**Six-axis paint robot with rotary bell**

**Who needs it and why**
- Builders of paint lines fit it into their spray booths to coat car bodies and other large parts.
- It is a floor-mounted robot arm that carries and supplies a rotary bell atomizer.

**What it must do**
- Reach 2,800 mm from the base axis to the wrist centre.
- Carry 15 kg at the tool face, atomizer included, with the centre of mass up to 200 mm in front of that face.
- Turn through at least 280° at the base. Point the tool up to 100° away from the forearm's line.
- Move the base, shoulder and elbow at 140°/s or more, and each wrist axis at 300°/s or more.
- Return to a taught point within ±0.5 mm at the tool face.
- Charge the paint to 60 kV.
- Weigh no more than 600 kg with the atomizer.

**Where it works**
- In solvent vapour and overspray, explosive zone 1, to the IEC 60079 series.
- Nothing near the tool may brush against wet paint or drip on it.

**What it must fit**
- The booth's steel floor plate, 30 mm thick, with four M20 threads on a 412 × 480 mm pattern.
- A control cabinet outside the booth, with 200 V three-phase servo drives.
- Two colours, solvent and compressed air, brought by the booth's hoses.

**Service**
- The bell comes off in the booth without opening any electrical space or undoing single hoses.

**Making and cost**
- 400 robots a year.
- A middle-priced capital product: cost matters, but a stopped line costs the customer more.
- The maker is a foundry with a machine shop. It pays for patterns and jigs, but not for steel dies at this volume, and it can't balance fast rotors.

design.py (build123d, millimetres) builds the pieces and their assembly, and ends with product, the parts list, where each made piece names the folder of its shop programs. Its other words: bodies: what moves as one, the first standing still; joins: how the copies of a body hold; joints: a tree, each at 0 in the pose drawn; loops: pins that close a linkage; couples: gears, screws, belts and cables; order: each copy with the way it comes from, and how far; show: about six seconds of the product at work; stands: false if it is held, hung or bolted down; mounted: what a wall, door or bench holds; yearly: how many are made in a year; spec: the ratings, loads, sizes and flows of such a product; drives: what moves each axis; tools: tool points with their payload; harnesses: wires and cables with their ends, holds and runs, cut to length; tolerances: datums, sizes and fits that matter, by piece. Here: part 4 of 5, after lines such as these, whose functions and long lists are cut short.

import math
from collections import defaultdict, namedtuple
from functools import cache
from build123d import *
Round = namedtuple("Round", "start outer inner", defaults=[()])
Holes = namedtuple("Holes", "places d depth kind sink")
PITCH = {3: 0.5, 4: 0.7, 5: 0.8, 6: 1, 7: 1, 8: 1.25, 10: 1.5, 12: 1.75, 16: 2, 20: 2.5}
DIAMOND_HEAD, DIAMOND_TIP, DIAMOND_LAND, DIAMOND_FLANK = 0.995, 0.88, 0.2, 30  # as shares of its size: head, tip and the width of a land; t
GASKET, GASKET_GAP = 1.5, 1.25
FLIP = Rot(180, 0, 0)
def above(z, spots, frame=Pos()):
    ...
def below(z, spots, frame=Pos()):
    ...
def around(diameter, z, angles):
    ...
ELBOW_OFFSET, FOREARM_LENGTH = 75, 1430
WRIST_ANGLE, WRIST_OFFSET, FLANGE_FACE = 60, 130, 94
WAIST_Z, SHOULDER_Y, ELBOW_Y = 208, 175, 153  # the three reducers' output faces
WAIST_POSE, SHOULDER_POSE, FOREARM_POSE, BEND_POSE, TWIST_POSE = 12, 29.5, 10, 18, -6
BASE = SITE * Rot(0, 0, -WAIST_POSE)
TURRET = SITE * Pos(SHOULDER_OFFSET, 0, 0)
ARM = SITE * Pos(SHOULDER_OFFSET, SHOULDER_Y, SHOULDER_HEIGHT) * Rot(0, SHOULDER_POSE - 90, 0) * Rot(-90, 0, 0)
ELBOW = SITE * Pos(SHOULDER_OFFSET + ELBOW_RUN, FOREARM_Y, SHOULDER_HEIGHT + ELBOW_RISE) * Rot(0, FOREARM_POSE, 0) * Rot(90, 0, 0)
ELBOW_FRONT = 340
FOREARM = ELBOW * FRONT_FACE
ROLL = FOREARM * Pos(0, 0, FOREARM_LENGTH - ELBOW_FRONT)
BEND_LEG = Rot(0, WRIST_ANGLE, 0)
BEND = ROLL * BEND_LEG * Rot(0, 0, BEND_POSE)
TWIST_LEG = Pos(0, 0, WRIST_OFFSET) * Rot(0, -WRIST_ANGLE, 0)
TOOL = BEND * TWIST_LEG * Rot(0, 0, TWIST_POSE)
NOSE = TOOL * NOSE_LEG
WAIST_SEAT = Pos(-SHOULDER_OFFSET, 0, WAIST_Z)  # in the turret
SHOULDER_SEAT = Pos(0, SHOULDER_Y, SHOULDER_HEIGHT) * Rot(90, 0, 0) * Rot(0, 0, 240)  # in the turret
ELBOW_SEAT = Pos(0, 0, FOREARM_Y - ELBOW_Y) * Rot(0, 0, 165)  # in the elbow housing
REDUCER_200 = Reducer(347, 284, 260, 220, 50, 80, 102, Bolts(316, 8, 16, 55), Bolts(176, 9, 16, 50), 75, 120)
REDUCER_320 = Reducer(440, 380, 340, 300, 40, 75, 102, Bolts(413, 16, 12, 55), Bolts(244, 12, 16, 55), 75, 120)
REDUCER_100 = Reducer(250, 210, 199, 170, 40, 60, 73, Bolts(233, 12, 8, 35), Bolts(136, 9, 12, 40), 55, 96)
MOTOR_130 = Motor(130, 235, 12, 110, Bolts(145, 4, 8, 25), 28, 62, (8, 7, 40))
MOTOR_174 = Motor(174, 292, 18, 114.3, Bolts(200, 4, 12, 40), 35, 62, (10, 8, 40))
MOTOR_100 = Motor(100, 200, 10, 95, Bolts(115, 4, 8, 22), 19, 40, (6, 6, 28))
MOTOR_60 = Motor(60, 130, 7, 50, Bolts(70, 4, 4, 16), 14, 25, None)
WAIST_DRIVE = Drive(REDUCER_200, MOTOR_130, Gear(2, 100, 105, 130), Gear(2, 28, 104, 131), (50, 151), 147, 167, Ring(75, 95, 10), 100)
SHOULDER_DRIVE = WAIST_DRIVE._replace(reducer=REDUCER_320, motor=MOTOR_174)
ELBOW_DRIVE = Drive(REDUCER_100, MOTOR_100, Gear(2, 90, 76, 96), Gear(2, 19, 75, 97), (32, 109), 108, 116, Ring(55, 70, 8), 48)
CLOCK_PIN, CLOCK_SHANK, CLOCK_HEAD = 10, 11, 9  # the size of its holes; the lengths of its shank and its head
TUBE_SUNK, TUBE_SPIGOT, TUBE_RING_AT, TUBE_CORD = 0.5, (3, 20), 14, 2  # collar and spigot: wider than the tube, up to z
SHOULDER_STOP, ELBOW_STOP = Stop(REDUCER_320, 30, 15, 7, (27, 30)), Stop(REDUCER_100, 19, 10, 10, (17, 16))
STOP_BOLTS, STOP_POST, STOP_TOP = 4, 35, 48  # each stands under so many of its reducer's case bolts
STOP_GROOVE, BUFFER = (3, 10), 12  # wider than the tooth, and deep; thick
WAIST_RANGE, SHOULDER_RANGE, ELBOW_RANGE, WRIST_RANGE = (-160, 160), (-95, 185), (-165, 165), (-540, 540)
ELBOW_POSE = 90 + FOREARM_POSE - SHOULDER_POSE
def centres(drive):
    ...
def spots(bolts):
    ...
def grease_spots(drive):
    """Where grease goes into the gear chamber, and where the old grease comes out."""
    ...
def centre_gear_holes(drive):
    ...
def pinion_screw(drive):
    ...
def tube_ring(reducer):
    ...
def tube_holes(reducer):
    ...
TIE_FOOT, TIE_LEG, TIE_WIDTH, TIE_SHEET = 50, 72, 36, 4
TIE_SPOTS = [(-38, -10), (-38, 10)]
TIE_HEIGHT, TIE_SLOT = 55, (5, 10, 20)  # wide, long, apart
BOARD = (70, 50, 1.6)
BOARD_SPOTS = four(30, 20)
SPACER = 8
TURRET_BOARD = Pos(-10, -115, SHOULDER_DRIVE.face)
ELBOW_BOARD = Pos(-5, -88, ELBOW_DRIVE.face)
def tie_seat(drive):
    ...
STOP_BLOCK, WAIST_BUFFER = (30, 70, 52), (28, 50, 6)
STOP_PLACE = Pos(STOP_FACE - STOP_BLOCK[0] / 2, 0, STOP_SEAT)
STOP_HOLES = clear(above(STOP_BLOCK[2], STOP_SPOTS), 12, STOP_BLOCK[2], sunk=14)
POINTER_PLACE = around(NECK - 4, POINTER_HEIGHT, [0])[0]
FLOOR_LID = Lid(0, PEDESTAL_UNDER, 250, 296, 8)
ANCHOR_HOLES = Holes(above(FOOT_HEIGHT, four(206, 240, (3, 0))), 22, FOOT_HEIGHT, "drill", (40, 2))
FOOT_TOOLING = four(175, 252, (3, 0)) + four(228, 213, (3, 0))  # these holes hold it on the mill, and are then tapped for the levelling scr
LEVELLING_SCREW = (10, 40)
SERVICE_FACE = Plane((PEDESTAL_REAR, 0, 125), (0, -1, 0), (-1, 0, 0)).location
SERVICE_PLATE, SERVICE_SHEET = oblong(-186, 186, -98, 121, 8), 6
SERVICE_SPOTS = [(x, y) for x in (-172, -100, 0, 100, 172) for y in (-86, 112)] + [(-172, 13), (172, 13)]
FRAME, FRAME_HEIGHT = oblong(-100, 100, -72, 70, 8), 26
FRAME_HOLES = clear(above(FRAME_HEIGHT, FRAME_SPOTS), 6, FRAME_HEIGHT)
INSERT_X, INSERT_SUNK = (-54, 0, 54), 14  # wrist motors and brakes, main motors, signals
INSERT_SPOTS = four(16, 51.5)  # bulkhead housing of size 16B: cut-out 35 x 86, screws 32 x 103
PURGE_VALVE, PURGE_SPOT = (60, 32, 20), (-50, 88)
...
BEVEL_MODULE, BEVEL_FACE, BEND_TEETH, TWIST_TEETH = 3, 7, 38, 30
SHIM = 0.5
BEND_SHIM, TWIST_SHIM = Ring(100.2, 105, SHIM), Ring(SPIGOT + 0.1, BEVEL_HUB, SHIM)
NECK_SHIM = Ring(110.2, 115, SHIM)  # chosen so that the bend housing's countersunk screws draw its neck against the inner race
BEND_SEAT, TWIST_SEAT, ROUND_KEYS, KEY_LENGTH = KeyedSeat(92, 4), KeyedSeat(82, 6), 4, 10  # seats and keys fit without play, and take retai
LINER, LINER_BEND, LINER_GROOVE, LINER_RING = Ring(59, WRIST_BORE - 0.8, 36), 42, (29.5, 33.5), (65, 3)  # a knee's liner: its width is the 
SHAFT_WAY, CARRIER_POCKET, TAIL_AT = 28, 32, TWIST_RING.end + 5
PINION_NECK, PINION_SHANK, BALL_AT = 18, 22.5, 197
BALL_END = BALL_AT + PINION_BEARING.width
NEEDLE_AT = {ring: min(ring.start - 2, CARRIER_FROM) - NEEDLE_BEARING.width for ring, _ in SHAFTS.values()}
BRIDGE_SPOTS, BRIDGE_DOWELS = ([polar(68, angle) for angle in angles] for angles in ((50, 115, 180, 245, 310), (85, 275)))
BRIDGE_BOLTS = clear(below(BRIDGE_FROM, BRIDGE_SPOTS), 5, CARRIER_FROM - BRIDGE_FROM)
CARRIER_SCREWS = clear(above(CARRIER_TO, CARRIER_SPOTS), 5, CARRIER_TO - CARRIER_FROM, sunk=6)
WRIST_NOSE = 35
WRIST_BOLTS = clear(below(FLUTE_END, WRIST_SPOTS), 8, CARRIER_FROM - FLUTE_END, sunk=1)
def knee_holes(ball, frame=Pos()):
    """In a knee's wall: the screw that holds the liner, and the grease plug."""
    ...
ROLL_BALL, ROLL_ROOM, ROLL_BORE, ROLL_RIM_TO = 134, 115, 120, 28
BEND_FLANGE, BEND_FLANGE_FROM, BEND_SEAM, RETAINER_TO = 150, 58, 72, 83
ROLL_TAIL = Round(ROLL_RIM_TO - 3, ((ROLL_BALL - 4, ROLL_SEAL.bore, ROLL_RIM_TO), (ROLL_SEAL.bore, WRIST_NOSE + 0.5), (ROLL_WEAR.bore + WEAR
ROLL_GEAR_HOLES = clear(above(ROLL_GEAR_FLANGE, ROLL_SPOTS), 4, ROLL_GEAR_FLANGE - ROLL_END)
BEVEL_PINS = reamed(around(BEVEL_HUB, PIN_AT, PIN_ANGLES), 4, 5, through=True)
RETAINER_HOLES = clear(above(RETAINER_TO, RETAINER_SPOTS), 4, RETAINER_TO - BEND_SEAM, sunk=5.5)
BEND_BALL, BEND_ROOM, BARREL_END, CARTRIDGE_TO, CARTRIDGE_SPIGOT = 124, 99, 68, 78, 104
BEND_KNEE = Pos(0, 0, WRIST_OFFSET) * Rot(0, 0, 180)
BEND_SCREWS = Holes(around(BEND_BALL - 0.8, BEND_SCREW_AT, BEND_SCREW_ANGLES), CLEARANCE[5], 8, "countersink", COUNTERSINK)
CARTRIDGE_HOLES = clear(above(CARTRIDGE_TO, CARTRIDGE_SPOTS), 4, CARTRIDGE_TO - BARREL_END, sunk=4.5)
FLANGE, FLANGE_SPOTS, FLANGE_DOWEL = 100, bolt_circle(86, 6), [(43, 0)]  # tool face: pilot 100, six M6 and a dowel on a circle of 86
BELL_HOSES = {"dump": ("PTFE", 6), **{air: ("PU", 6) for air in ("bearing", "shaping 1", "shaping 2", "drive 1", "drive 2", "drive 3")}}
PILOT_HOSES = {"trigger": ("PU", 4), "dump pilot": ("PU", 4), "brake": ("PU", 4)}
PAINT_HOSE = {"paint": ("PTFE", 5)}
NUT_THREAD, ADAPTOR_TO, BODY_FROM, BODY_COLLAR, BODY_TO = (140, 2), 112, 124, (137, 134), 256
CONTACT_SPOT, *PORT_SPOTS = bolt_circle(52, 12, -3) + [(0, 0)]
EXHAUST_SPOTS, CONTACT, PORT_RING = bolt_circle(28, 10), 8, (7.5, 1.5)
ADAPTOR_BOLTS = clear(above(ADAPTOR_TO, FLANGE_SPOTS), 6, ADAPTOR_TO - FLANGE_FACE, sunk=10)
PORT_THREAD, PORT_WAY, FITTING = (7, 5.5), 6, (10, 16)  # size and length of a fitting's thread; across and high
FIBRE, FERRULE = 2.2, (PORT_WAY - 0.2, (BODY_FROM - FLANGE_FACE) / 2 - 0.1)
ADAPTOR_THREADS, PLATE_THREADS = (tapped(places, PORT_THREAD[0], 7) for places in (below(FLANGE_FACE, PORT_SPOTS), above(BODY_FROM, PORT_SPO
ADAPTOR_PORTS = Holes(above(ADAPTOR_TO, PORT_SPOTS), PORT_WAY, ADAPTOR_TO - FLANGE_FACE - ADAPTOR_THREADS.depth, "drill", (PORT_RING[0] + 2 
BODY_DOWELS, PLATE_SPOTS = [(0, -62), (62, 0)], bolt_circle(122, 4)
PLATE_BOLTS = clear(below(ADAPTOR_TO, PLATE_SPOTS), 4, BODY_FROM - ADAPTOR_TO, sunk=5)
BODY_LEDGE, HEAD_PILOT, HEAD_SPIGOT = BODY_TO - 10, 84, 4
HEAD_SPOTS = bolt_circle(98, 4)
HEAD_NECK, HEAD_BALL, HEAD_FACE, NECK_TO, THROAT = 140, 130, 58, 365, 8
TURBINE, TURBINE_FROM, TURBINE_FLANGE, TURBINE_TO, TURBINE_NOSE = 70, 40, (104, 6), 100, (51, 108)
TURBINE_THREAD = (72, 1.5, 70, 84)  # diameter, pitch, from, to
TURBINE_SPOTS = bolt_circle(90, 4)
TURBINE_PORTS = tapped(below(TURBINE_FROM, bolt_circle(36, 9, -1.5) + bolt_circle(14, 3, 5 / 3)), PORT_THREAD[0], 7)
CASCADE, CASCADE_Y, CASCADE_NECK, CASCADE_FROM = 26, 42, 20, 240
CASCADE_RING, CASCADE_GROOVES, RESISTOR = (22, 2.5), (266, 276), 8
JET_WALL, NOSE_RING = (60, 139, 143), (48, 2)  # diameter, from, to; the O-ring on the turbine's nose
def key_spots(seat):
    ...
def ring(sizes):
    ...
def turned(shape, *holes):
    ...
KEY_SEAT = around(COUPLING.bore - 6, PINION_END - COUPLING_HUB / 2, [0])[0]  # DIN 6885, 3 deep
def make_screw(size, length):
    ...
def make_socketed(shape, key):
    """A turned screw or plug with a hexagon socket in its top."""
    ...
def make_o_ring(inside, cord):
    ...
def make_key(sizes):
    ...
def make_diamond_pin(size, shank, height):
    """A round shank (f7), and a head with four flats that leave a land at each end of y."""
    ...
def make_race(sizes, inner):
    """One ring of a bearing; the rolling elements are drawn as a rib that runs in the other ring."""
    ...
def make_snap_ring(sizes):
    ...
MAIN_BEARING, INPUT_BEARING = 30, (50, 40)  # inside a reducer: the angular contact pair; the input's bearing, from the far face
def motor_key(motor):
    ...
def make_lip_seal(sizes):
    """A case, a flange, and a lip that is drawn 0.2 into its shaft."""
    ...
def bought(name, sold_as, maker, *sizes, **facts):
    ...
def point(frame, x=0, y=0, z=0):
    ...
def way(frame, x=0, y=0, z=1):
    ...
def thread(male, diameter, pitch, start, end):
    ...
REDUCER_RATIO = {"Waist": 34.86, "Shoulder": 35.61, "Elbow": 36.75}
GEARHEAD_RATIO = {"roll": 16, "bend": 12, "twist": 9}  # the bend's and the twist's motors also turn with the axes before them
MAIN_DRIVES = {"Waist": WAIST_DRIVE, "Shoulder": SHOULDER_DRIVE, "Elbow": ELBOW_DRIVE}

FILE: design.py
bought("Lifting plug", "domed blanking plug M16", make_socketed, LIFTING_PLUG, 6, material="PA6", finish="grey plastic", threads=[thread(True, 16, PITCH[16], 0, LIFTING_PLUG.start)])
bought("Liner seal", "rotary X-ring seal {} x {} FKM".format(*LINER_RING), make_o_ring, *LINER_RING, material="rubber FKM", finish="black rubber")

# ---------------------------------------------------------------- order of assembly
# Screws in metal take thread locker, which also seals the through holes. The joint faces of castings, reducers and wrist
# take flange sealant, and the gear chambers and the wrist are filled with grease. None of these is drawn
# The robot is built on an open stand, from under which the waist's bolts and the floor plate go in.

PLACES, BODIES, JOINS = defaultdict(list), defaultdict(list), []


def copies(name, body, *places):
    names = [f"{name}-{len(PLACES[name]) + k + 1}" for k in range(len(places))]
    PLACES[name] += places
    BODIES[body] += names
    return names


def last(name):
    return f"{name}-{len(PLACES[name])}"


def step(names, frame, travel):
    """The copies come in along the frame's z; a negative travel brings them from the other side."""
    return {"put": names, "from": way(frame, z=math.copysign(1, travel)), "travel": abs(travel)} if travel else {"put": names}


def put(name, body, place, travel=0, **joins):
    places = place if isinstance(place, list) else [place]
    names = copies(name, body, *places)
    JOINS.extend([copy, last(other), kind] for kind, other in joins.items() for copy in names)
    return [step(names, places[0], travel)]


def group(name, steps_aside, frame, travel):
    return [{"group": name, "steps": steps_aside}, step([f"@{name}"], frame, travel)]


def screws(size, length, body, frame, seats):
    sunk = 0
    if isinstance(seats, Holes):
        sunk = seats.sink[1] if seats.sink else 0
        seats = [place * Pos(0, 0, -sunk) for place in seats.places]
    name = bought(f"Screw M{size}x{length}", f"ISO4762 M{size}x{length}", make_screw, size, length, finish="blackened steel" if size > 8 else "zinc steel")
    return put(name, body, [frame * seat for seat in seats], length + sunk + 2)


def dowels(size, length, body, places, **joins):
    # A pin's "press" is m6 in H7, set with retaining compound; pin and hole are drawn at the nominal size
    name = bought(f"Dowel {size}x{length}", f"ISO2338 {size}x{length}", turned, Round(0, ((size, length),)))
    return put(name, body, places, length + 6, **joins)


def diamond_pins(size, shank, head, body, places, seat):
    """Each is bonded into its reamed seat with retaining compound, lands aligned; its head slides into the mating piece."""
    name = bought(f"Diamond pin {size}x{shank + head}", f"diamond locating pin, shank {size} f7 x {shank}, head {DIAMOND_HEAD * size:g} x {head}, hardened and ground",
                  make_diamond_pin, size, shank, head, finish="steel", grams=round(0.005 * size ** 2 * (shank + head), 1))
    return put(name, body, places, 2 * shank, glue=seat)


def clock_pins(body, frame, holes, casting):
    return diamond_pins(CLOCK_PIN, CLOCK_SHANK, CLOCK_HEAD, body, [frame * place for place in holes.places], casting)


def locating_pins(size, shank, head, body, places, seat):
    """A round dowel in the first of two holes, and a diamond pin in the second."""
    first, second = places
    x, y, _ = (second.inverse() * first).position
    return (dowels(size, shank + head, body, [first * Pos(0, 0, -shank)], press=seat)
            + diamond_pins(size, shank, head, body, [second * Rot(0, 0, math.degrees(math.atan2(y, x)))], seat))


def cross_pins(body, frame):
    return [one for place in BEVEL_PINS.places for one in dowels(4, 8, body, [frame * place * FLIP], press="Twist bevel")]

def bearing(sizes, place, inner, outer, travel, press=None):
    ball = {TAIL_BEARING: 61815, PINION_BEARING: 61804}.get(sizes)
    name, kind = (f"Bearing {ball}", f"ball bearing {ball}-2RS") if ball else (f"Crossed roller {sizes.bore}", f"crossed roller bearing RA{sizes.bore}08")
    sold_as = f"{kind}, {sizes.bore} x {sizes.outside} x {sizes.width}"
    rings = [copies(bought(f"{name} {side}", sold_as, make_race, sizes, side == "inner", finish="steel", material="bearing steel 100Cr6"), body, place)[0]
             for side, body in (("inner", inner), ("outer", outer))]
    if press:
        JOINS.append([rings[1], last(press), "press"])  # a light bearing fit against a shoulder, set with retaining compound
    return [step(rings, place, travel)]


def shim(sizes, body, place, travel):
    name = bought(f"Shim {sizes.outside}", f"shim ring {sizes.bore} x {sizes.outside}, chosen from 0.3 to 0.7 in steps of 0.01", ring, sizes, material="spring steel", finish="steel")
    return put(name, body, place, travel)


def wear_sleeve(sizes, body, place, housing, travel):
    name = bought(f"Wear sleeve {sizes.outside}", f"shaft wear sleeve {sizes.bore} x {sizes.outside} x {sizes.width}, hardened and plunge ground", ring, sizes,
                  material="stainless steel 420", finish="stainless steel")
    return put(name, body, place, travel, press=housing)


def o_rings(sizes, body, places, travel, compound="FKM"):
    name = bought("O-ring {}x{}".format(*sizes), "ORING {}x{}".format(*sizes), make_o_ring, *sizes, material=f"rubber {compound}", finish="black rubber")
    return put(name, body, places, travel)


def clip(sizes, body, place, travel):
    name = bought(f"Retaining ring {sizes.bore}x{sizes.outside}", f"circlip, plain snap ring {sizes.bore} x {sizes.outside} x {sizes.width}", make_snap_ring, sizes,
                  material="spring steel", finish="blackened steel", flexible=True)
    return put(name, body, place, travel)


def seal(sizes, body, place, housing):
    # The rubber jacket is 0.3 larger than its bore and is drawn at the bore's size; the wrist's slim seals are ordered to size,
    # in a conductive compound that earths each wrist housing through its lip
    name = bought(f"Lip seal {sizes.bore}", f"rotary shaft lip seal {sizes.bore} x {sizes.outside} x {sizes.width} FKM", make_lip_seal, sizes, material="rubber FKM", finish="black rubber")
    return put(name, body, place, 2 * sizes.width, press=housing)


def lid(name, gasket, body, face, screw_spots, sheet=LID_SHEET, length=12):
    plate = face * Pos(0, 0, GASKET_GAP)
    return put(gasket, body, face, 30) + put(name, body, plate, 260) + screws(6, length, body, plate, above(sheet, screw_spots))


def reducer_steps(axis, housing, gear, tube, frame, case_body, output, output_body, stop=None):
    """The reducer takes its centre gear and cable tube on the bench, and goes into its seat from the output's side."""
    drive, turning = MAIN_DRIVES[axis], f"{axis.lower()} gear"
    bolts = drive.reducer.case_bolts
    unit = [copies(f"{axis} reducer {part}", body, place)[0] for part, body, place in (("case", case_body, frame), ("output", output_body, output), ("input", turning, frame))]
    bench = [{"put": unit}] + put(gear, turning, frame, 30) + screws(6, 20, turning, frame, centre_gear_holes(drive))
    sealed = put(tube, output_body, output) + o_rings(tube_ring(drive.reducer), output_body, output * Pos(0, 0, TUBE_RING_AT), 170)
    bench += group(f"{axis} tube", sealed, output, -180) + screws(4, 10, output_body, output, tube_holes(drive.reducer))
    done, seats = group(f"{axis} reducer", bench, frame, -180), below(drive.reducer.flange_from, spots(bolts))
    if stop:
        del seats[(bolts.count - STOP_BOLTS) // 2:(bolts.count + STOP_BOLTS) // 2]
        place = frame * stop_place(drive.reducer)
        done += put(f"{axis} stop", case_body, place, 70) + screws(bolts.size, bolts.length + stop.foot, case_body, place, stop_holes(stop))
    done += screws(bolts.size, bolts.length, case_body, frame, seats) + seal(drive.seal, case_body, frame * Pos(0, 0, drive.face - drive.seal.width), housing)
    return done + put("Grease plug", case_body, above(drive.face, grease_spots(drive), frame), 15)


def meshed(gear, pinion_teeth, angle):
    """The turn that brings a pinion at that angle round a gear into mesh with it."""
    return Rot(0, 0, angle * (1 + gear.teeth / pinion_teeth) + 180 + 180 / pinion_teeth)


def motor_place(drive, frame):
    return frame * Pos(centres(drive), 0, drive.face)


def stator_place(axis, frame):
    """Each motor is turned so that its sockets face the harness."""
    return motor_place(MAIN_DRIVES[axis], frame) * Rot(0, 0, {"Waist": -90, "Shoulder": 180, "Elbow": 180}[axis])


def motor_steps(axis, frame, body):
    drive, turning = MAIN_DRIVES[axis], f"{axis.lower()} rotor"
    motor, face = drive.motor, motor_place(drive, frame)
    shaft = face * meshed(drive.gear, drive.pinion.teeth, 0)
    key = bought("Key {}x{}x{}".format(*motor.key), "parallel key DIN 6885 A {} x {} x {}".format(*motor.key), make_key, motor.key, material="steel C45")
    set_screw = bought("Set screw M5x8", "ISO4026 M5x8", turned, Round(-8, ((5, 0),), ((0, -3), (2.5, 0))))
    hub = shaft * Pos(0, 0, -drive.face)
    bench = [{"put": copies(f"{axis} motor stator", body, stator_place(axis, frame)) + copies(f"{axis} motor rotor", turning, shaft)}]
    bench += put(key, turning, shaft * motor_key(motor), 15) + put(f"{axis} pinion", turning, hub, -60)
    bench += put(set_screw, turning, hub * around(motor.shaft + 16, pinion_screw(drive).places[0].position.Z, [90])[0], 20)
    return group(f"{axis} motor", bench, face, 420) + screws(motor.bolts.size, motor.bolts.length, body, face, above(motor.flange, spots(motor.bolts)))


def tie_bracket(body, seat, length=12):
    return put("Tie bracket", body, seat, 30) + screws(5, length, body, seat, above(TIE_SHEET, TIE_SPOTS))


def earth_screw(body, seat):
    return put("Earth lock washer", body, seat, 10) + screws(5, 8, body, seat, [Pos(0, 0, 1)])


def board_steps(body, seat):
    board = seat * Pos(0, 0, SPACER)
    return put("Board spacer", body, above(0, BOARD_SPOTS, seat), 20) + put("Encoder board", body, board, 40) + screws(3, 16, body, board, above(BOARD[2], BOARD_SPOTS))


WAIST, SHOULDER, ELBOW_AXIS = TURRET * WAIST_SEAT, TURRET * SHOULDER_SEAT, ELBOW * ELBOW_SEAT
SERVICE = BASE * SERVICE_FACE * Pos(0, 0, GASKET_GAP)
CONNECTORS = SERVICE * Pos(0, 0, SERVICE_SHEET + GASKET_GAP)
PURGE_INLET, OUTLET_PLACE, MONITOR_PLACE, BATTERY_PLACE = above(SERVICE_SHEET, [PURGE_SPOT, OUTLET_SPOT, MONITOR_SPOT, BATTERY_SPOT], SERVICE)
# x is the way the wire leaves. Turret and elbow housing are earthed by their motors, the covers and the forearm by screws on bare seats,
# and the adaptor and tool flange by the earth core of the cascade's cable.
EARTH_SEATS = {"pedestal earth": BASE * DECK_EARTH, "arm earth": ARM * ARM_EARTH, "plate earth": SERVICE * Pos(*EARTH_SPOT) * Rot(0, 180, 0)}
ELBOW_TOP, PROCESS = ELBOW * Pos(0, 0, ELBOW_RIM), FOREARM * CLAMP_SEAT * Pos(0, 0, PIPE_CLAMP[2])
DIFFUSER_PLACE, GLAND_PLACE = ELBOW_TOP * Pos(*DIFFUSER_SPOT), FOREARM * Pos(*GLAND_SPOT, -MOTOR_PLATE_THICK) * FLIP
BACK = ROLL * FLIP  # from the wrist centre toward the elbow
GEARHEAD_AT = FOREARM_LENGTH - ELBOW_FRONT + MOTOR_PLATE_THICK
SHAFT_LINES = {axis: BACK * Pos(*spot) for axis, spot in zip(SHAFTS, SHAFT_SPOTS)}
BEND_PHASE = -BEND_POSE - 5.5 * 360 / BEND_TEETH  # brings the bend bevels into mesh
SHAFT_TURNS = {axis: SHAFT_LINES[axis] * meshed(ring_gear, WRIST_PINION_TEETH, angle) for axis, (ring_gear, angle) in SHAFTS.items()}
SHAFT_TURNS["bend"] *= Rot(0, 0, -BEND_PHASE * BEND_RING.teeth / WRIST_PINION_TEETH)
WRIST_MOTORS = [line * Pos(0, 0, GEARHEAD_AT + GEARHEAD.width) * Rot(0, 0, clocking) for line, clocking in zip(SHAFT_LINES.values(), (180, 90, 90))]
PLUG_SEAT = SHAFT_LINES["bend"] * Pos(PLUG_REACH, 0, GEARHEAD_AT + GEARHEAD.width + MOTOR_60.flange)
BEND_INPUT = BACK * Rot(0, 0, BEND_PHASE)
IDLER_FAR = BEND * Pos(0, 0, WRIST_OFFSET) * FLIP


def pedestal_steps():
    done = put("Pedestal", "base", BASE) + put("Waist stop", "base", BASE * STOP_PLACE, 8) + screws(12, 55, "base", BASE * STOP_PLACE, STOP_HOLES)
    for side in (1, -1):
        done += put("Waist buffer", "base", BASE * STOP_PLACE * Pos(0, side * STOP_BLOCK[1] / 2, STOP_BLOCK[2] / 2) * Rot(-90 * side, 0, 0), 10, glue="Waist stop")
    done += earth_screw("base", EARTH_SEATS["pedestal earth"]) + clock_pins("base", BASE, DECK_PIN, "Pedestal")
    unit = put("Waist collar", "turret", WAIST) + reducer_steps("Waist", "Waist collar", "Centre gear", "Cable tube", WAIST, "turret", BASE * Pos(0, 0, WAIST_Z), "base")
    unit += tie_bracket("turret", WAIST * tie_seat(WAIST_DRIVE)) + motor_steps("Waist", WAIST, "turret") + put("Index screw", "turret", [WAIST * place for place in INDEX_THREADS.places], 15)
    bench = put("Turret", "turret", TURRET) + group("waist drive", unit, WAIST, -280) + screws(12, 60, "turret", WAIST, COLLAR_BOLTS)
    done += group("turret", bench, WAIST, 200) + screws(16, REDUCER_200.output_bolts.length, "base", BASE, DECK_BOLTS)
    return done + put("Zero pointer", "base", BASE * POINTER_PLACE, 20, glue="Pedestal")


def service_steps():
    bench = put("Service plate", "base", SERVICE) + put("Frame gasket", "base", SERVICE * Pos(0, 0, SERVICE_SHEET), 20)
    bench += put("Connector frame", "base", CONNECTORS, 20) + screws(6, 35, "base", CONNECTORS, FRAME_HOLES)
    for name, x in zip(("Wrist socket", "Power socket", "Signal socket"), INSERT_X):
        seat = CONNECTORS * Pos(x, 0, FRAME_HEIGHT - INSERT_SUNK)
        bench += put(name, "base", seat, 50) + screws(4, 10, "base", seat, above(4, INSERT_SPOTS))
    bench += put("Purge valve", "base", PURGE_INLET, 40) + put("Nut M12", "base", below(0, [PURGE_SPOT], SERVICE), 20)
    bench += put("Monitor socket", "base", MONITOR_PLACE, 40) + put("Socket nut", "base", below(0, [MONITOR_SPOT], SERVICE), 25)
    bench += put("Purge outlet", "base", OUTLET_PLACE, 40) + put("Lock nut", "base", below(0, [OUTLET_SPOT], SERVICE), 30)
    bench += put("Battery box", "base", BATTERY_PLACE, 90) + screws(5, 10, "base", BATTERY_PLACE, above(BATTERY_FLANGE[1], BATTERY_SPOTS))
    bench += put("Pressure switch", "base", below(0, [SENSOR_SPOT], SERVICE), 20) + earth_screw("base", EARTH_SEATS["plate earth"])
    return (put("Service gasket", "base", BASE * SERVICE_FACE, 30) + group("service plate", bench, SERVICE, 80)
            + screws(6, 16, "base", SERVICE, above(SERVICE_SHEET, SERVICE_SPOTS)))


def turret_steps():
    done = reducer_steps("Shoulder", "Turret", "Centre gear", "Cable tube", SHOULDER, "turret", ARM * FLIP, "inner arm", SHOULDER_STOP)
    done += tie_bracket("turret", SHOULDER * tie_seat(SHOULDER_DRIVE)) + motor_steps("Shoulder", SHOULDER, "turret") + board_steps("turret", SHOULDER * TURRET_BOARD)
    for place in LIFTING_HOLES.places:
        done += put("Lifting plug", "turret", TURRET * place, 20)
    return done + put("Relief valve", "turret", TURRET * TURRET_FACE * Pos(*RELIEF_SPOT), 30) + put("Test port", "turret", TURRET * TURRET_FACE * Pos(*PORT_SPOT), 30)


def hub_bolts(name, sizes, bolts, seat):
    return put(name, "inner arm", seat, 190) + screws(bolts.size, bolts.length, "inner arm", seat, above(sizes.width, spots(bolts)))


def arm_steps():
    bench = put("Inner arm", "inner arm", ARM) + clock_pins("inner arm", ARM, ARM_PINS, "Inner arm")
    for name, hub, (radius, start, sweep, _) in (("Shoulder buffer", ARM, SHOULDER_ARC), ("Elbow buffer", ARM * ELBOW_END, ELBOW_ARC)):
        ends = [hub * Rot(0, 0, angle) * Pos(radius, 0, STOP_GROOVE[1] - BUFFER) * Rot(0, 0, facing) for angle, facing in ((start, 180), (start + sweep, 0))]
        bench += put(name, "inner arm", ends, -20, glue="Inner arm")
    done = group("inner arm", bench, ARM, 150) + hub_bolts("Shoulder bolt ring", SHOULDER_BOLT_RING, REDUCER_320.output_bolts, ARM * Pos(0, 0, SHOULDER_FLOOR))
    done += earth_screw("inner arm", EARTH_SEATS["arm earth"])
    for seat in ARM_TIES:
        done += tie_bracket("inner arm", ARM * seat)
    bench = put("Elbow housing", "forearm", ELBOW) + put("Purge diffuser", "forearm", DIFFUSER_PLACE, 12)
    bench += reducer_steps("Elbow", "Elbow housing", "Elbow gear", "Elbow cable tube", ELBOW_AXIS, "forearm", ARM * ELBOW_END * FLIP, "inner arm", ELBOW_STOP)
    bench += motor_steps("Elbow", ELBOW_AXIS, "forearm") + tie_bracket("forearm", ELBOW_AXIS * tie_seat(ELBOW_DRIVE)) + board_steps("forearm", ELBOW_AXIS * ELBOW_BOARD)
    return done + group("elbow", bench, ELBOW, 150) + hub_bolts("Elbow bolt ring", ELBOW_BOLT_RING, REDUCER_100.output_bolts, ARM * ELBOW_END * Pos(0, 0, ELBOW_FLOOR))


def forearm_steps():
    bench = put("Motor plate", "forearm", FOREARM) + put("Cable gland", "forearm", GLAND_PLACE, 30) + put("Lock nut", "forearm", above(0, [GLAND_SPOT], FOREARM), 15)
    for axis, face in zip(SHAFTS, WRIST_MOTORS):
        seat, turning = SHAFT_LINES[axis] * Pos(0, 0, GEARHEAD_AT), f"{axis} rotor"
        name = f"{axis.capitalize()} gearhead"
        unit = copies(f"{name} case", "forearm", seat) + copies(f"{name} output", f"{axis} shaft", SHAFT_TURNS[axis] * Pos(0, 0, GEARHEAD_AT)) + copies(f"{name} input", turning, seat)
        gearmotor = [{"put": unit}, step(copies("Wrist motor stator", "forearm", face) + copies("Wrist motor rotor", turning, face), face, 40)]
        JOINS.append([last(f"{name} input"), last("Wrist motor rotor"), "clamp"])
        seats = above(MOTOR_60.flange, spots(MOTOR_60.bolts), seat * Pos(0, 0, GEARHEAD.width))
        if axis == "bend":
            gearmotor.append(step(copies("Plug bracket", "forearm", PLUG_SEAT), PLUG_SEAT * Rot(0, 90, 0), 30))
            seats = seats[1:3] + above(PLUG_SHEET, PLUG_SPOTS, PLUG_SEAT)
        bench += group(f"{axis} gearmotor", gearmotor + screws(4, MOTOR_60.bolts.length, "forearm", Pos(), seats), seat, 250)
    bench += screws(5, GEARHEAD_BOLTS.length, "forearm", FOREARM, GEARHEAD_HOLES)
    done = group("wrist drives", bench, FOREARM, 240) + screws(6, 16, "forearm", FOREARM, MOTOR_PLATE_HOLES)
    done += locating_pins(6, 11, 9, "forearm", above(0, FOREARM_DOWELS, FOREARM), "Elbow housing")
    done += put("Forearm", "forearm", FOREARM, 60) + screws(8, 30, "forearm", FOREARM, FOREARM_BOLTS)
    return done + locating_pins(6, 9, 21, "forearm", above(FOREARM_TUBE, WRIST_DOWELS, FOREARM), "Forearm")


def bevel_steps(body, frame):
    return shim(TWIST_SHIM, body, frame * Pos(0, 0, INNER_AT - SHIM), -50) + put("Twist bevel", body, frame, -50) + cross_pins(body, frame)


def liner_steps(body, frame, ball):
    """The liner takes its seals on the bench, goes in through the knee's first leg, and is screwed to the wall."""
    bench = put("Knee liner", body, frame)
    for leg in (FLIP, BEND_LEG):
        bench += put("Liner seal", body, frame * leg * Pos(0, 0, sum(LINER_GROOVE) / 2), 10)
    screw, plug = (holes.places[0] for holes in knee_holes(ball, frame))
    done = [{"group": f"{body} liner", "steps": bench}, {"put": [f"@{body} liner"], "path": [way(frame, -2, 0, -15), way(frame, z=-105)]}]
    return done + put("Liner screw", body, screw, 35) + put("Grease plug", body, plug, 15)


def flange_steps():
    """The tool flange in its cartridge."""
    done = put("Flange cartridge", "bend housing", BEND * TWIST_LEG) + bearing(ROLLER_80, TOOL * Pos(0, 0, INNER_AT), "flange", "bend housing", -20)
    done += put("Flange presser ring", "bend housing", TOOL * Pos(0, 0, INNER_AT) * FLIP, 15)
    done += seal(FLANGE_SEAL, "bend housing", TOOL * Pos(0, 0, CARTRIDGE_TO - FLANGE_SEAL.width), "Flange cartridge")
    return done + put("Tool flange", "flange", TOOL, 50, press="Crossed roller 80 inner") + bevel_steps("flange", TOOL)


def bend_steps():
    """The second housing's bevel, with its bearing and the twist idler."""
    done = put("Bend bevel", "bend housing", BEND) + bearing(ROLLER_80, BEND * Pos(0, 0, INNER_AT), "idler", "bend housing", 50)
    done += put("Flange presser ring", "bend housing", BEND * Pos(0, 0, INNER_END), 40) + put("Idler sleeve", "idler", BEND, 70, press="Crossed roller 80 inner")
    done += bevel_steps("idler", IDLER_FAR) + bevel_steps("idler", BEND)
    done += bearing(ROLLER_110, BEND * Pos(0, 0, BEND_AT), "bend housing", "roll housing", 60)
    JOINS.append([last("Crossed roller 110 inner"), last("Bend bevel"), "press"])
    return done + put("Bend retainer", "roll housing", ROLL * BEND_LEG, 60) + seal(BEND_SEAL, "roll housing", BEND * Pos(0, 0, RETAINER_TO - BEND_SEAL.width), "Bend retainer")


def ring_gear_steps(axis, frame, teeth, seat, ring_clip):
    """A ring gear sits on its sleeve with round keys and a clip."""
    keys = above(teeth.end - KEY_LENGTH, key_spots(seat), frame)
    return (put(f"{axis.capitalize()} ring gear", f"{axis} ring", frame, 50) + dowels(seat.key, KEY_LENGTH, f"{axis} sleeve", keys)
            + clip(ring_clip, f"{axis} sleeve", frame * Pos(0, 0, teeth.end), 30))


def sleeve_steps():
    """The three nested inputs of the wrist."""
    done = put("Roll gear", "roll housing", BACK) + bearing(ROLLER_100, BACK * Pos(0, 0, SLEEVE_AT), "bend sleeve", "roll housing", -40)
    done += put("Sleeve presser ring", "roll housing", BACK * Pos(0, 0, SLEEVE_AT) * FLIP, 30) + shim(BEND_SHIM, "bend sleeve", BACK * Pos(0, 0, SLEEVE_AT - SHIM), -30)
    done += put("Bend sleeve", "bend sleeve", BEND_INPUT, -110, press="Crossed roller 100 inner") + put("Bend spacer", "bend sleeve", BACK, 70, glue="Bend sleeve")
    done += ring_gear_steps("bend", BEND_INPUT, BEND_RING, BEND_SEAT, CLIP_92) + bearing(ROLLER_80, BACK * Pos(0, 0, INNER_AT), "twist sleeve", "bend sleeve", -50)
    done += put("Flange presser ring", "bend sleeve", BACK * Pos(0, 0, INNER_AT) * FLIP, 45) + put("Twist sleeve", "twist sleeve", BACK, 110, press="Crossed roller 80 inner")
    done += bevel_steps("twist sleeve", BACK) + ring_gear_steps("twist", BACK, TWIST_RING, TWIST_SEAT, CLIP_82)
    done += bearing(TAIL_BEARING, BACK * Pos(0, 0, TAIL_AT), "twist sleeve", "forearm", 20)
    JOINS.append([last("Bearing 61815 inner"), last("Twist sleeve"), "press"])
    return done


def carrier_steps():
    """The three pinions in their bearings under the bridge, with the drive shafts and the hose guide. Every coupling is tightened here."""
    done = put("Pinion carrier", "forearm", BACK)
    key = bought("Key {}x{}x{}".format(*SHAFT_KEY), "parallel key DIN 6885 A {} x {} x {}".format(*SHAFT_KEY), make_key, SHAFT_KEY, material="steel C45")
    done += locating_pins(6, 8, 8, "forearm", below(CARRIER_FROM, BRIDGE_DOWELS, BACK), "Pinion carrier")
    bridge = put("Pinion bridge", "forearm", BACK)
    for axis, line in SHAFT_TURNS.items():
        body, groove = f"{axis} shaft", line * Pos(0, 0, BALL_END)
        done += bearing(PINION_BEARING, line * Pos(0, 0, BALL_AT), body, "forearm", 20, press="Pinion carrier") + clip(CARRIER_CLIP, "forearm", groove, 10)
        done += put(f"{axis.capitalize()} pinion", body, line, -130, press="Bearing 61804 inner") + clip(PINION_CLIP, body, groove, 40)
        bridge += put("Needle bearing", "forearm", line * Pos(0, 0, NEEDLE_AT[SHAFTS[axis][0]]), 65, press="Pinion bridge")
    done += group("pinion bridge", bridge, BACK, -70) + screws(5, 35, "forearm", BACK, BRIDGE_BOLTS)
    for axis, line in SHAFT_TURNS.items():
        body, near = f"{axis} shaft", PINION_END - COUPLING_HUB
        done += put(key, body, line * KEY_SEAT, 10) + put("Shaft coupling", body, line * Pos(0, 0, near), 40, clamp=f"{axis.capitalize()} pinion")
        done += put("Drive shaft", body, line * Pos(0, 0, near + COUPLING.width - COUPLING_SOCKET), 30, clamp="Shaft coupling")
        done += put("Spline coupling", body, line * Pos(0, 0, FOREARM_LENGTH - ELBOW_FRONT - COUPLING_FROM) * FLIP, -30, clamp="Drive shaft")  # led onto its gearhead through the open hatch
    return done + put("Hose guide", "forearm", BACK * Pos(0, 0, CARRIER_CUP_END - GUIDE_SEAT[1]) * Rot(0, 0, 90), 30, glue="Pinion carrier")


def wrist_steps():
    bench = put("Wrist base", "forearm", BACK) + bearing(ROLLER_140, BACK * Pos(0, 0, ROLL_AT), "roll housing", "forearm", 110)
    bench += put("Roll presser ring", "forearm", BACK * Pos(0, 0, ROLL_END), 100) + seal(ROLL_SEAL, "forearm", ROLL * Pos(0, 0, -WRIST_NOSE - ROLL_SEAL.width), "Wrist base")
    first = put("Roll housing", "roll housing", ROLL) + wear_sleeve(ROLL_WEAR, "roll housing", BACK * Pos(0, 0, ROLL_TAIL.outer[1][1]), "Roll housing", 30)
    JOINS.append([last("Roll housing"), last("Crossed roller 140 inner"), "press"])
    bench += group("first knee", first + liner_steps("roll housing", ROLL, ROLL_BALL), ROLL, 40)
    bench += group("wrist inputs", sleeve_steps(), BACK, 130) + screws(4, 30, "roll housing", BACK, ROLL_GEAR_HOLES)
    bench += group("bend gears", bend_steps(), BEND, 70) + screws(4, 12, "roll housing", ROLL * BEND_LEG, RETAINER_HOLES)
    bench += shim(NECK_SHIM, "bend housing", BEND * Pos(0, 0, BEND_END), 45)
    second = put("Bend housing", "bend housing", BEND) + wear_sleeve(BEND_WEAR, "bend housing", BEND * Pos(0, 0, RETAINER_TO + 1 - BEND_WEAR.width), "Bend housing", -20)
    bench += group("second knee", second + liner_steps("bend housing", BEND * BEND_KNEE, BEND_BALL), BEND, 60)
    for place in BEND_SCREWS.places:
        bench += put("Countersunk screw", "bend housing", BEND * place, 20)
    bench += group("flange", flange_steps(), TOOL, 70) + screws(4, 12, "bend housing", BEND * TWIST_LEG, CARTRIDGE_HOLES)
    bench += group("pinion carrier", carrier_steps(), BACK, 90) + screws(5, 16, "forearm", BACK, CARRIER_SCREWS)
    bolts = zip(screws(8, 45, "forearm", BACK, WRIST_BOLTS)[0]["put"], WRIST_SPOTS)
    return group("wrist", bench, ROLL, FOREARM_TUBE + 30) + [{"put": [bolt], "path": [way(BACK, z=-80), way(BACK, *spot, 0)]} for bolt, spot in bolts]


def paint_steps():
    """The clamps go on over the hose guide's mouth and slide to their bosses."""
    done = [{"put": copies("Pipe clamp", "forearm", FOREARM * CLAMP_SEAT * Pos(x, 0)), "path": [way(PROCESS, GUIDE_FROM - PIPE_CLAMP[0] - x, 0, 0), way(PROCESS, z=170)]}
            for x in reversed(CLAMP_STATIONS)]
    done += put("Process plate", "forearm", PROCESS, 100) + screws(6, 80, "forearm", PROCESS, above(PROCESS_SHEET, PROCESS_SPOTS))
    done += tie_bracket("forearm", FOREARM * HOSE_TIE) + tie_bracket("forearm", PROCESS * BAY_TIE, 10)
    for name, sizes, place in (("Colour changer", CHANGER, CHANGER_PLACE), ("Paint pump", PUMP, PUMP_PLACE)):
        done += put(name, "forearm", PROCESS * place, 90) + screws(5, 12, "forearm", PROCESS * place, above(UNIT_FOOT[1], unit_spots(sizes)))
    return done + put("Hose coupler", "forearm", FOREARM * COUPLER_SEAT, 50) + screws(4, 12, "forearm", FOREARM * COUPLER_SEAT, above(4, INSERT_SPOTS))


def fittings(frame, threads, fibre_holder):
    """One in each port, in the order of the lines that reach the turbine."""
    names = [f"Hose fitting {diameter}" for _, diameter in {**BELL_HOSES, **PILOT_HOSES, **PAINT_HOSE}.values()]
    names.insert(-1, fibre_holder)
    return [one for kind in dict.fromkeys(names) for one in put(kind, "flange", [frame * place for name, place in zip(names, threads.places) if name == kind], 20)]


def adaptor_steps():
    done = diamond_pins(4, 7, 5, "flange", above(FLANGE_FACE, FLANGE_DOWEL, TOOL), "Tool flange")
    bench = put("Atomizer adaptor", "flange", TOOL) + put("Cascade socket", "flange", TOOL * Pos(*CONTACT_SPOT), 30, press="Atomizer adaptor")
    done += group("adaptor", bench + fittings(TOOL, ADAPTOR_THREADS, "Fibre ferrule"), TOOL, 30) + screws(6, 16, "flange", TOOL, ADAPTOR_BOLTS)
    done += o_rings(PORT_RING, "flange", above(ADAPTOR_TO - ADAPTOR_PORTS.sink[1] / 2, PORT_SPOTS, TOOL), 10, "FFKM")
    return done + dowels(4, 24, "flange", above(ADAPTOR_TO - 7, BODY_DOWELS, TOOL), press="Atomizer adaptor")

def atomizer_steps():
    seat = TOOL * Pos(0, CASCADE_Y)
    cascade = put("Cascade", "flange", seat)
    for z, travel in zip(CASCADE_GROOVES, (-40, 170)):
        cascade += o_rings(CASCADE_RING, "flange", seat * Pos(0, 0, z), travel)
    bench = put("Atomizer head", "flange", TOOL) + group("cascade", cascade, seat, -190) + put("Damping resistor", "flange", NOSE * Pos(0, CASCADE_Y), 70)
    bench += group("atomizer body", put("Atomizer body", "flange", TOOL) + put("Atomizer sleeve", "flange", TOOL, 170), TOOL, -60)
    bench += put("Washer M5", "flange", below(BODY_LEDGE, HEAD_SPOTS, TOOL), 20) + screws(5, 25, "flange", TOOL, below(BODY_LEDGE - 1, HEAD_SPOTS))
    plate = put("Port plate", "flange", TOOL) + put("Cascade plug", "flange", TOOL * Pos(*CONTACT_SPOT), 20, press="Port plate")
    bench += group("port plate", plate + fittings(TOOL, PLATE_THREADS, "Fibre ferrule"), TOOL, -40) + screws(4, 16, "flange", TOOL, PLATE_BOLTS)
    turbine = [{"put": copies("Turbine", "flange", NOSE) + copies("Turbine spindle", "bell", NOSE)}]
    bench += group("turbine", turbine + fittings(NOSE, TURBINE_PORTS, "Fibre collet"), NOSE, 50)
    bench += screws(5, 16, "flange", NOSE, above(HEAD_FACE + TURBINE_FLANGE[1], TURBINE_SPOTS)) + o_rings(NOSE_RING, "flange", NOSE * Pos(0, 0, TURBINE_TO + 4), 30)
    shroud = put("Nose shroud", "flange", NOSE) + put("Shaping air ring", "flange", NOSE, -90, press="Nose shroud")
    return group("atomizer", bench + put("Bell cup", "bell", NOSE, 30) + group("shroud", shroud, NOSE, 100), TOOL, 40)


def closing_steps():
    """What follows the harness: the covers, the hose bracket and the anchors."""
    done = put("Paint bay cover", "forearm", FOREARM * HATCH, 30) + screws(5, 10, "forearm", FOREARM * HATCH, above(LID_SHEET, HATCH_SPOTS))
    done += lid("Turret cover", "Turret gasket", "turret", TURRET * COVER_FACE, COVER_SPOTS, COVER_FLANGE - COVER_HOLES.sink[1], 16)
    done += lid("Elbow cover", "Elbow gasket", "forearm", ELBOW_TOP, ELBOW_SPOTS, COVER_FLANGE - COVER_HOLES.sink[1], 16)
    for name, gasket, sizes in (("Shoulder cap", "Shoulder cap gasket", SHOULDER_LID), ("Elbow cap", "Elbow cap gasket", ELBOW_LID), *[("Access cover", "Access gasket", one) for one in HAND_LIDS]):
        done += lid(name, gasket, "inner arm", ARM * Pos(sizes.x, 0, sizes.z), lid_spots(sizes))
    done += lid("Floor plate", "Floor gasket", "base", BASE * Pos(0, 0, FLOOR_LID.z) * FLIP, lid_spots(FLOOR_LID))
    bracket = TURRET * BRACKET_FACE  # MIG welded
    bench = put("Hose bracket", "turret", bracket) + put("Bracket end plate", "turret", END_PLATE_PLACE, 20, weld="Hose bracket")
    bench += put("Bracket strut", "turret", STRUT_PLACE, 80, weld="Bracket end plate")
    for mouth in (STRUT_PLACE * FLIP, STRUT_PLACE * Pos(0, 0, STRUT.width)):
        bench += put("Strut plug", "turret", mouth, 20, press="Bracket strut")
    done += group("hose bracket", bench, bracket, 300) + screws(10, 20, "turret", bracket, above(BRACKET_SHEET, BRACKET_SPOTS))
    done += put("Levelling screw", "base", above(LEVELLING_SCREW[1], FOOT_TOOLING, BASE), -LEVELLING_SCREW[1] - 2)
    feet = [BASE * place * Pos(0, 0, -ANCHOR_HOLES.sink[1]) for place in ANCHOR_HOLES.places]
    for foot in feet:
        pair = put("Anchor bolt", "base", foot * Pos(0, 0, 3)) + put("Anchor washer", "base", foot, -60)
        name = last("Anchor bolt").lower()
        done += [{"group": name, "steps": pair}, {"put": [f"@{name}"], "path": [[0, 0, 70], [round(foot.position.X / 2), round(foot.position.Y / 2), 0]]}]
    return done


ORDER = pedestal_steps() + turret_steps() + arm_steps() + forearm_steps() + wrist_steps() + paint_steps() + service_steps() + adaptor_steps() + atomizer_steps() + closing_steps()
ANCHORS = [copy for copy in BODIES["base"] if copy.startswith("Anchor bolt")]

# ---------------------------------------------------------------- joints and drives

JOINTS, COUPLES, LOOPS, DRIVES = [], [], [], []


def hinge(name, on, moves, frame, z=0, limits=None, pose=0, sense=1):
    JOINTS.append({"name": name, "type": "hinge", "on": on, "moves": moves, "at": point(frame, z=z), "axis": way(frame, z=sense)})
    if limits:
        JOINTS[-1]["range"] = [limit - pose for limit in limits]


def couple(follows, leader, ratio, *between, **facts):
    COUPLES.append({"follows": follows, "drive": leader, "ratio": ratio, "between": list(between), **facts})


def servo(joint, motor_name, number, newton_metres, gain, speed, reducer=math.inf, **facts):
    """The drive's current is limited to the reducer's rated torque, and to 2.5 times that at peak."""
    DRIVES.append({"joint": joint, "by": [f"{motor_name} motor {part}-{number}" for part in ("stator", "rotor")],
                   "rated": round(min(newton_metres * gain, reducer)), "peak": round(min(3 * newton_metres * gain, 2.5 * reducer)), "speed": speed, "brake": True, **facts})


hinge("waist", "base", "turret", WAIST, 50, WAIST_RANGE, WAIST_POSE)
hinge("shoulder", "turret", "inner arm", SHOULDER, 50, SHOULDER_RANGE, SHOULDER_POSE, -1)
hinge("elbow", "inner arm", "forearm", ELBOW_AXIS, 36, ELBOW_RANGE, ELBOW_POSE, -1)
hinge("roll", "forearm", "roll housing", ROLL, -ROLL_AT, WRIST_RANGE)
hinge("bend", "roll housing", "bend housing", BEND, BEND_END, WRIST_RANGE, BEND_POSE)
hinge("twist", "bend housing", "flange", TOOL, INNER_END, WRIST_RANGE, TWIST_POSE)
for wrist_joint in JOINTS[-3:]:
    wrist_joint["after"] = {other["name"]: 0 for other in JOINTS if other is not wrist_joint}  # the other servos hold their place
hinge("bell", "flange", "bell", NOSE, TURBINE_THREAD[3])

# A reducer's input turns with its output, seen from the case; sense says whether the joint's angle counts that way.
# The shoulder's motor gives 30 N m at 27 A, and is held to the 25 A that its leads bear.
for axis, body, frame, sense, gear_copy, torque, rating in (("Waist", "turret", WAIST, -1, "Centre gear-1", 12, 1960), ("Shoulder", "turret", SHOULDER, -1, "Centre gear-2", 30 * 25 / 27, 3136),
                                                            ("Elbow", "forearm", ELBOW_AXIS, 1, "Elbow gear-1", 6.4, 980)):
    drive, joint = MAIN_DRIVES[axis], axis.lower()
    spur = drive.gear.teeth / drive.pinion.teeth
    hinge(f"{joint} gear", body, f"{joint} gear", frame, drive.reducer.length - INPUT_BEARING[1])
    hinge(f"{joint} rotor", body, f"{joint} rotor", motor_place(drive, frame), drive.motor.length / 2)
    couple(f"{joint} gear", joint, sense * REDUCER_RATIO[axis], f"{axis} reducer input-1", f"{axis} reducer {'output' if axis == 'Shoulder' else 'case'}-1", unit=True)
    couple(f"{joint} rotor", f"{joint} gear", -spur, f"{axis} pinion-1", gear_copy)
    servo(joint, axis, 1, torque, 0.85 * spur * REDUCER_RATIO[axis], 160, rating)

# The bend and twist trains pass through the joints before them, so each ring gear turns by the sum of those joints' angles.
# The idler has no stops and takes the twist's range, and the twist's motor turns with the roll as well as the bend
hinge("bend sleeve", "roll housing", "bend sleeve", ROLL, -SLEEVE_AT)
hinge("bend ring", "forearm", "bend ring", ROLL, -BEND_RING.start - 6)
hinge("idler", "bend housing", "idler", BEND, INNER_END, WRIST_RANGE, TWIST_POSE)
hinge("twist sleeve", "bend sleeve", "twist sleeve", ROLL, -INNER_AT)
hinge("twist ring", "forearm", "twist ring", ROLL, -TWIST_RING.start - 6)
couple("bend sleeve", "bend", 1, "Bend sleeve-1", "Bend bevel-1")
couple("idler", "twist", 1, "Twist bevel-2", "Twist bevel-4")
couple("twist sleeve", "idler", 1, "Twist bevel-1", "Twist bevel-3")
for pair, key in ((("bend sleeve", "bend ring"), BEND_INPUT * Pos(*key_spots(BEND_SEAT)[0], BEND_RING.end - KEY_LENGTH / 2)),
                  (("twist sleeve", "twist ring"), BACK * Pos(*key_spots(TWIST_SEAT)[0], TWIST_RING.end - KEY_LENGTH / 2))):
    LOOPS.append({"between": list(pair), "at": point(key), "axis": way(key)})
for number, (axis, leader, gear_copy, efficiency, speed, facts) in enumerate((("roll", "roll", "Roll gear-1", 0.93, 375, {}), ("bend", "bend ring", "Bend ring gear-1", 0.9, 430, {"with": "roll"}),
                                                                              ("twist", "twist ring", "Twist ring gear-1", 0.87, 545, {"with": "bend"})), 1):
    spur = SHAFTS[axis][0].teeth / WRIST_PINION_TEETH
    hinge(f"{axis} shaft", "forearm", f"{axis} shaft", SHAFT_LINES[axis], CARRIER_TO, sense=-1)
    hinge(f"{axis} rotor", "forearm", f"{axis} rotor", WRIST_MOTORS[number - 1], MOTOR_60.length / 2, sense=-1)
    couple(f"{axis} shaft", leader, -spur, f"{axis.capitalize()} pinion-1", gear_copy)
    couple(f"{axis} rotor", f"{axis} shaft", GEARHEAD_RATIO[axis], f"{axis.capitalize()} gearhead input-1", f"{axis.capitalize()} gearhead output-1", unit=True)
    servo(axis, "Wrist", number, 1.27, efficiency * spur * GEARHEAD_RATIO[axis], speed, **facts)
DRIVES.append({"joint": "bell", "by": ["Turbine-1", "Turbine spindle-1"], "rated": 0.035, "peak": 0.07, "speed": 420000})  # 260 W from 600 Nl/min

# ---------------------------------------------------------------- wiring
# The cabinet stands outside the booth and holds the fuse of each rail. Its stop circuit, which the purge switch opens too,
#   cuts the six drives, the brakes' 24 V, the pump and the cascade.
# Power socket: 200 V three-phase from one drive for each main motor (waist 14 A, shoulder 25 A, elbow 10 A, up to three times that at peak),
#   and earth for these, the service plate and the pedestal.
# Wrist socket: the same for the wrist's motors (3 x 2.8 A), 24 V from each of the six drives' brake outputs (0.3 to 1.2 A), and earth for the inner arm.
# Signal socket: 24 V 0.1 A for each encoder board, which gives its encoders 5 V; one RS-485 pair from each encoder to its drive;
#   24 V 0.5 A and CAN for the colour changer; 48 V 2.5 A and CAN for the pump; 24 V 1 A, feedback and earth for the cascade.
# Battery box: 3.6 V 0.6 mA keeps the six encoders' counts for three years without power; the cell is changed from outside, with the power on.
# Monitor socket: the purge's pressure and flow switches, on barriers of their own. Purge air is led up to the elbow housing and sweeps arm,
#   turret and pedestal on its way to the outlet; the flow switch proves the purge before the cabinet gives power.
# No paint or solvent enters a purged room. The booth's hose package hangs on the hose bracket and the elbow's lugs, and ends at the forearm's
#   hose coupler: two colours, solvent, dump, pilot air, and the bell's bearing, drive and shaping air.
# No plug lies in the paint bay or the wrist: the leads of colour changer, pump and cascade socket are potted into them, pass the gland,
#   and are plugged to the arm's harness inside the purged elbow housing.
# Every line to the service plate has a loop in the pedestal, so that the plate draws 180 mm out with all its plugs on.
# The atomizer's lines lie in loops in its body, so that turbine or port plate draws out far enough to plug them; the fibre isn't tied to the hoses.
# The colour changer pilots the bell's trigger, dump and brake, and reads its speed by fibre. The turbine's exhaust flows back
#   round the hoses, through port plate, adaptor and wrist, and airs the paint bay.
# Cascade and resistor charge turbine and bell cup; the acetal head insulates them, and the earthed work closes the circuit.
# Wires and hoses are torsion-rated and cross each joint loose and greased, so that each twists by itself.

TRUNK_PINS = ["+24V", "GND", *[f"D{channel}{pole}" for channel in (1, 2, 3, 4) for pole in "PN"]]
CELL_PINS, CASCADE_PINS = ["CELL", "GND"], ["HV_DRIVE", "HV_RETURN", "HV_VOLTS", "HV_AMPS", "PE"]
ENCODER_PINS = ["+5V", "GND", "D{}P", "D{}N", "VBAT", "GND"]
CORE_COLOURS = ["brown", "white", "green", "yellow", "grey", "pink", "blue", "red", "black", "violet"]
ATOMIZER_LINE, HOSE_LOOP = 375, [(16, -10, 178), (28, 14, 198), (4, 28, 216), (-14, 8, 238), (0, -8, 275)]
FIBRE_PORT, FIBRE_LOOP = len(BELL_HOSES) + len(PILOT_HOSES), [(-30, -12, 172), (-34, -30, 196), (-4, -36, 220), (12, -10, 248), (14, 10, 290), (14, 0, 380)]
COUPLER_ROWS = below(COUPLER_BACK, [(-7, 0), (7, 0)], FOREARM * COUPLER_SEAT)
# mm2, nets, first pin at the signal socket, amps, the plug pair in the elbow housing
BAY_CABLES = {"valves": (0.25, ["+24V", "GND", "CAN1_H", "CAN1_L"], 21, 0.5, "Micro-Fit 2x2"), "cascade": (0.25, CASCADE_PINS, 37, 1, "Nano-Fit 2x3"),
              "pump": (0.5, ["+48V", "GND", "CAN2_H", "CAN2_L"], 25, 2.5, "Micro-Fit 4")}
BAY_PLUGS = dict(zip(BAY_CABLES, below(40, [(7, y) for y in (-15, 15, 0)], PLUG_SEAT)))
# stator, its place, sizes, power plug, encoder plug, mm2, amps, brake amps
SERVOS = {"waist": ("Waist motor stator-1", stator_place("Waist", WAIST), MOTOR_130, "M23 6", "M12 8", 4, 14, 0.8),
          "shoulder": ("Shoulder motor stator-1", stator_place("Shoulder", SHOULDER), MOTOR_174, "M40 6", "M12 8", 10, 25, 1.2),
          "elbow": ("Elbow motor stator-1", stator_place("Elbow", ELBOW_AXIS), MOTOR_100, "M17 6", "M12 8", 2.5, 10, 0.6),
          **{axis: (f"Wrist motor stator-{k}", place, MOTOR_60, "Mini-Fit 2x3", "Micro-Fit 2x3", 0.75, 2.8, 0.3) for k, (axis, place) in enumerate(zip(SHAFTS, WRIST_MOTORS), 1)}}


def end(on, by, place, **facts):
    return {"on": on, "by": by, "at": point(place), "out": way(place), "row": way(place, 0, 1, 0), **facts}


def inline(by, place, mates, **facts):
    return {"body": "forearm", "by": by, "at": point(place), "out": way(place), "row": way(place, 0, 1, 0), "mates": mates, **facts}


def tie(number, along, bundle=23, higher=0):
    seat = PLACES["Tie bracket"][number - 1]
    return {"tie": f"Tie bracket-{number}", "at": point(seat, bundle / 2, 0, TIE_HEIGHT + higher), "along": way(seat, *along)}


def led(frame, *points):
    return [point(frame, *spot) for spot in points]


def covered(cover, *via):
    return {"via": list(via), "cover": cover}


def signal_cable(size, diameter, start, finish, nets, first_pin=1, amps=0.1):
    cores = [[net, str(first_pin + k), str(k + 1), "green-yellow" if net == "PE" else CORE_COLOURS[k], amps if k < 2 else 0.02] for k, net in enumerate(nets)]
    return {"kind": f"{len(nets)}x{size} screened twisted-pair robot cable", "d": diameter, "from": start, "to": finish, "cores": cores}


def hoses(sizes, start, finish):
    return [{"kind": f"{material} hose", "d": diameter, "from": start, "to": finish} for material, diameter in sizes.values()]


def bell_lines(pump, changer, coupler, finish):
    """All that reaches the turbine, in the order of the ports."""
    return [*hoses(BELL_HOSES, coupler, finish), *hoses(PILOT_HOSES, changer, finish), {"kind": "fibre", "d": FIBRE, "from": changer, "to": finish}, *hoses(PAINT_HOSE, pump, finish)]


def ports(number, frame, threads, fibre=True):
    """The mouths of those lines' fittings; the number is that of the paint's fitting."""
    mouths = [place * Pos(0, 0, FITTING[1]) for k, place in enumerate(threads.places) if fibre or k != FIBRE_PORT]
    middle = Location((0, 0, mouths[0].position.Z), mouths[0].orientation)
    return end(f"Hose fitting 5-{number}", "fitting", frame * middle, pins={str(k): point(frame * mouth) for k, mouth in enumerate(mouths, 1)})


def fibre_port(holder, frame, threads):
    return end(holder, "fitting", frame * threads.places[FIBRE_PORT] * Pos(0, 0, FITTING[1]))


def unit_port(place, sizes, side, across, height):
    """A port in an end face of a paint unit; side is 1 toward the wrist and -1 toward the elbow."""
    return PROCESS * place * Pos(side * sizes[0] / 2, across, height) * Rot(0, 90 * side, 0)
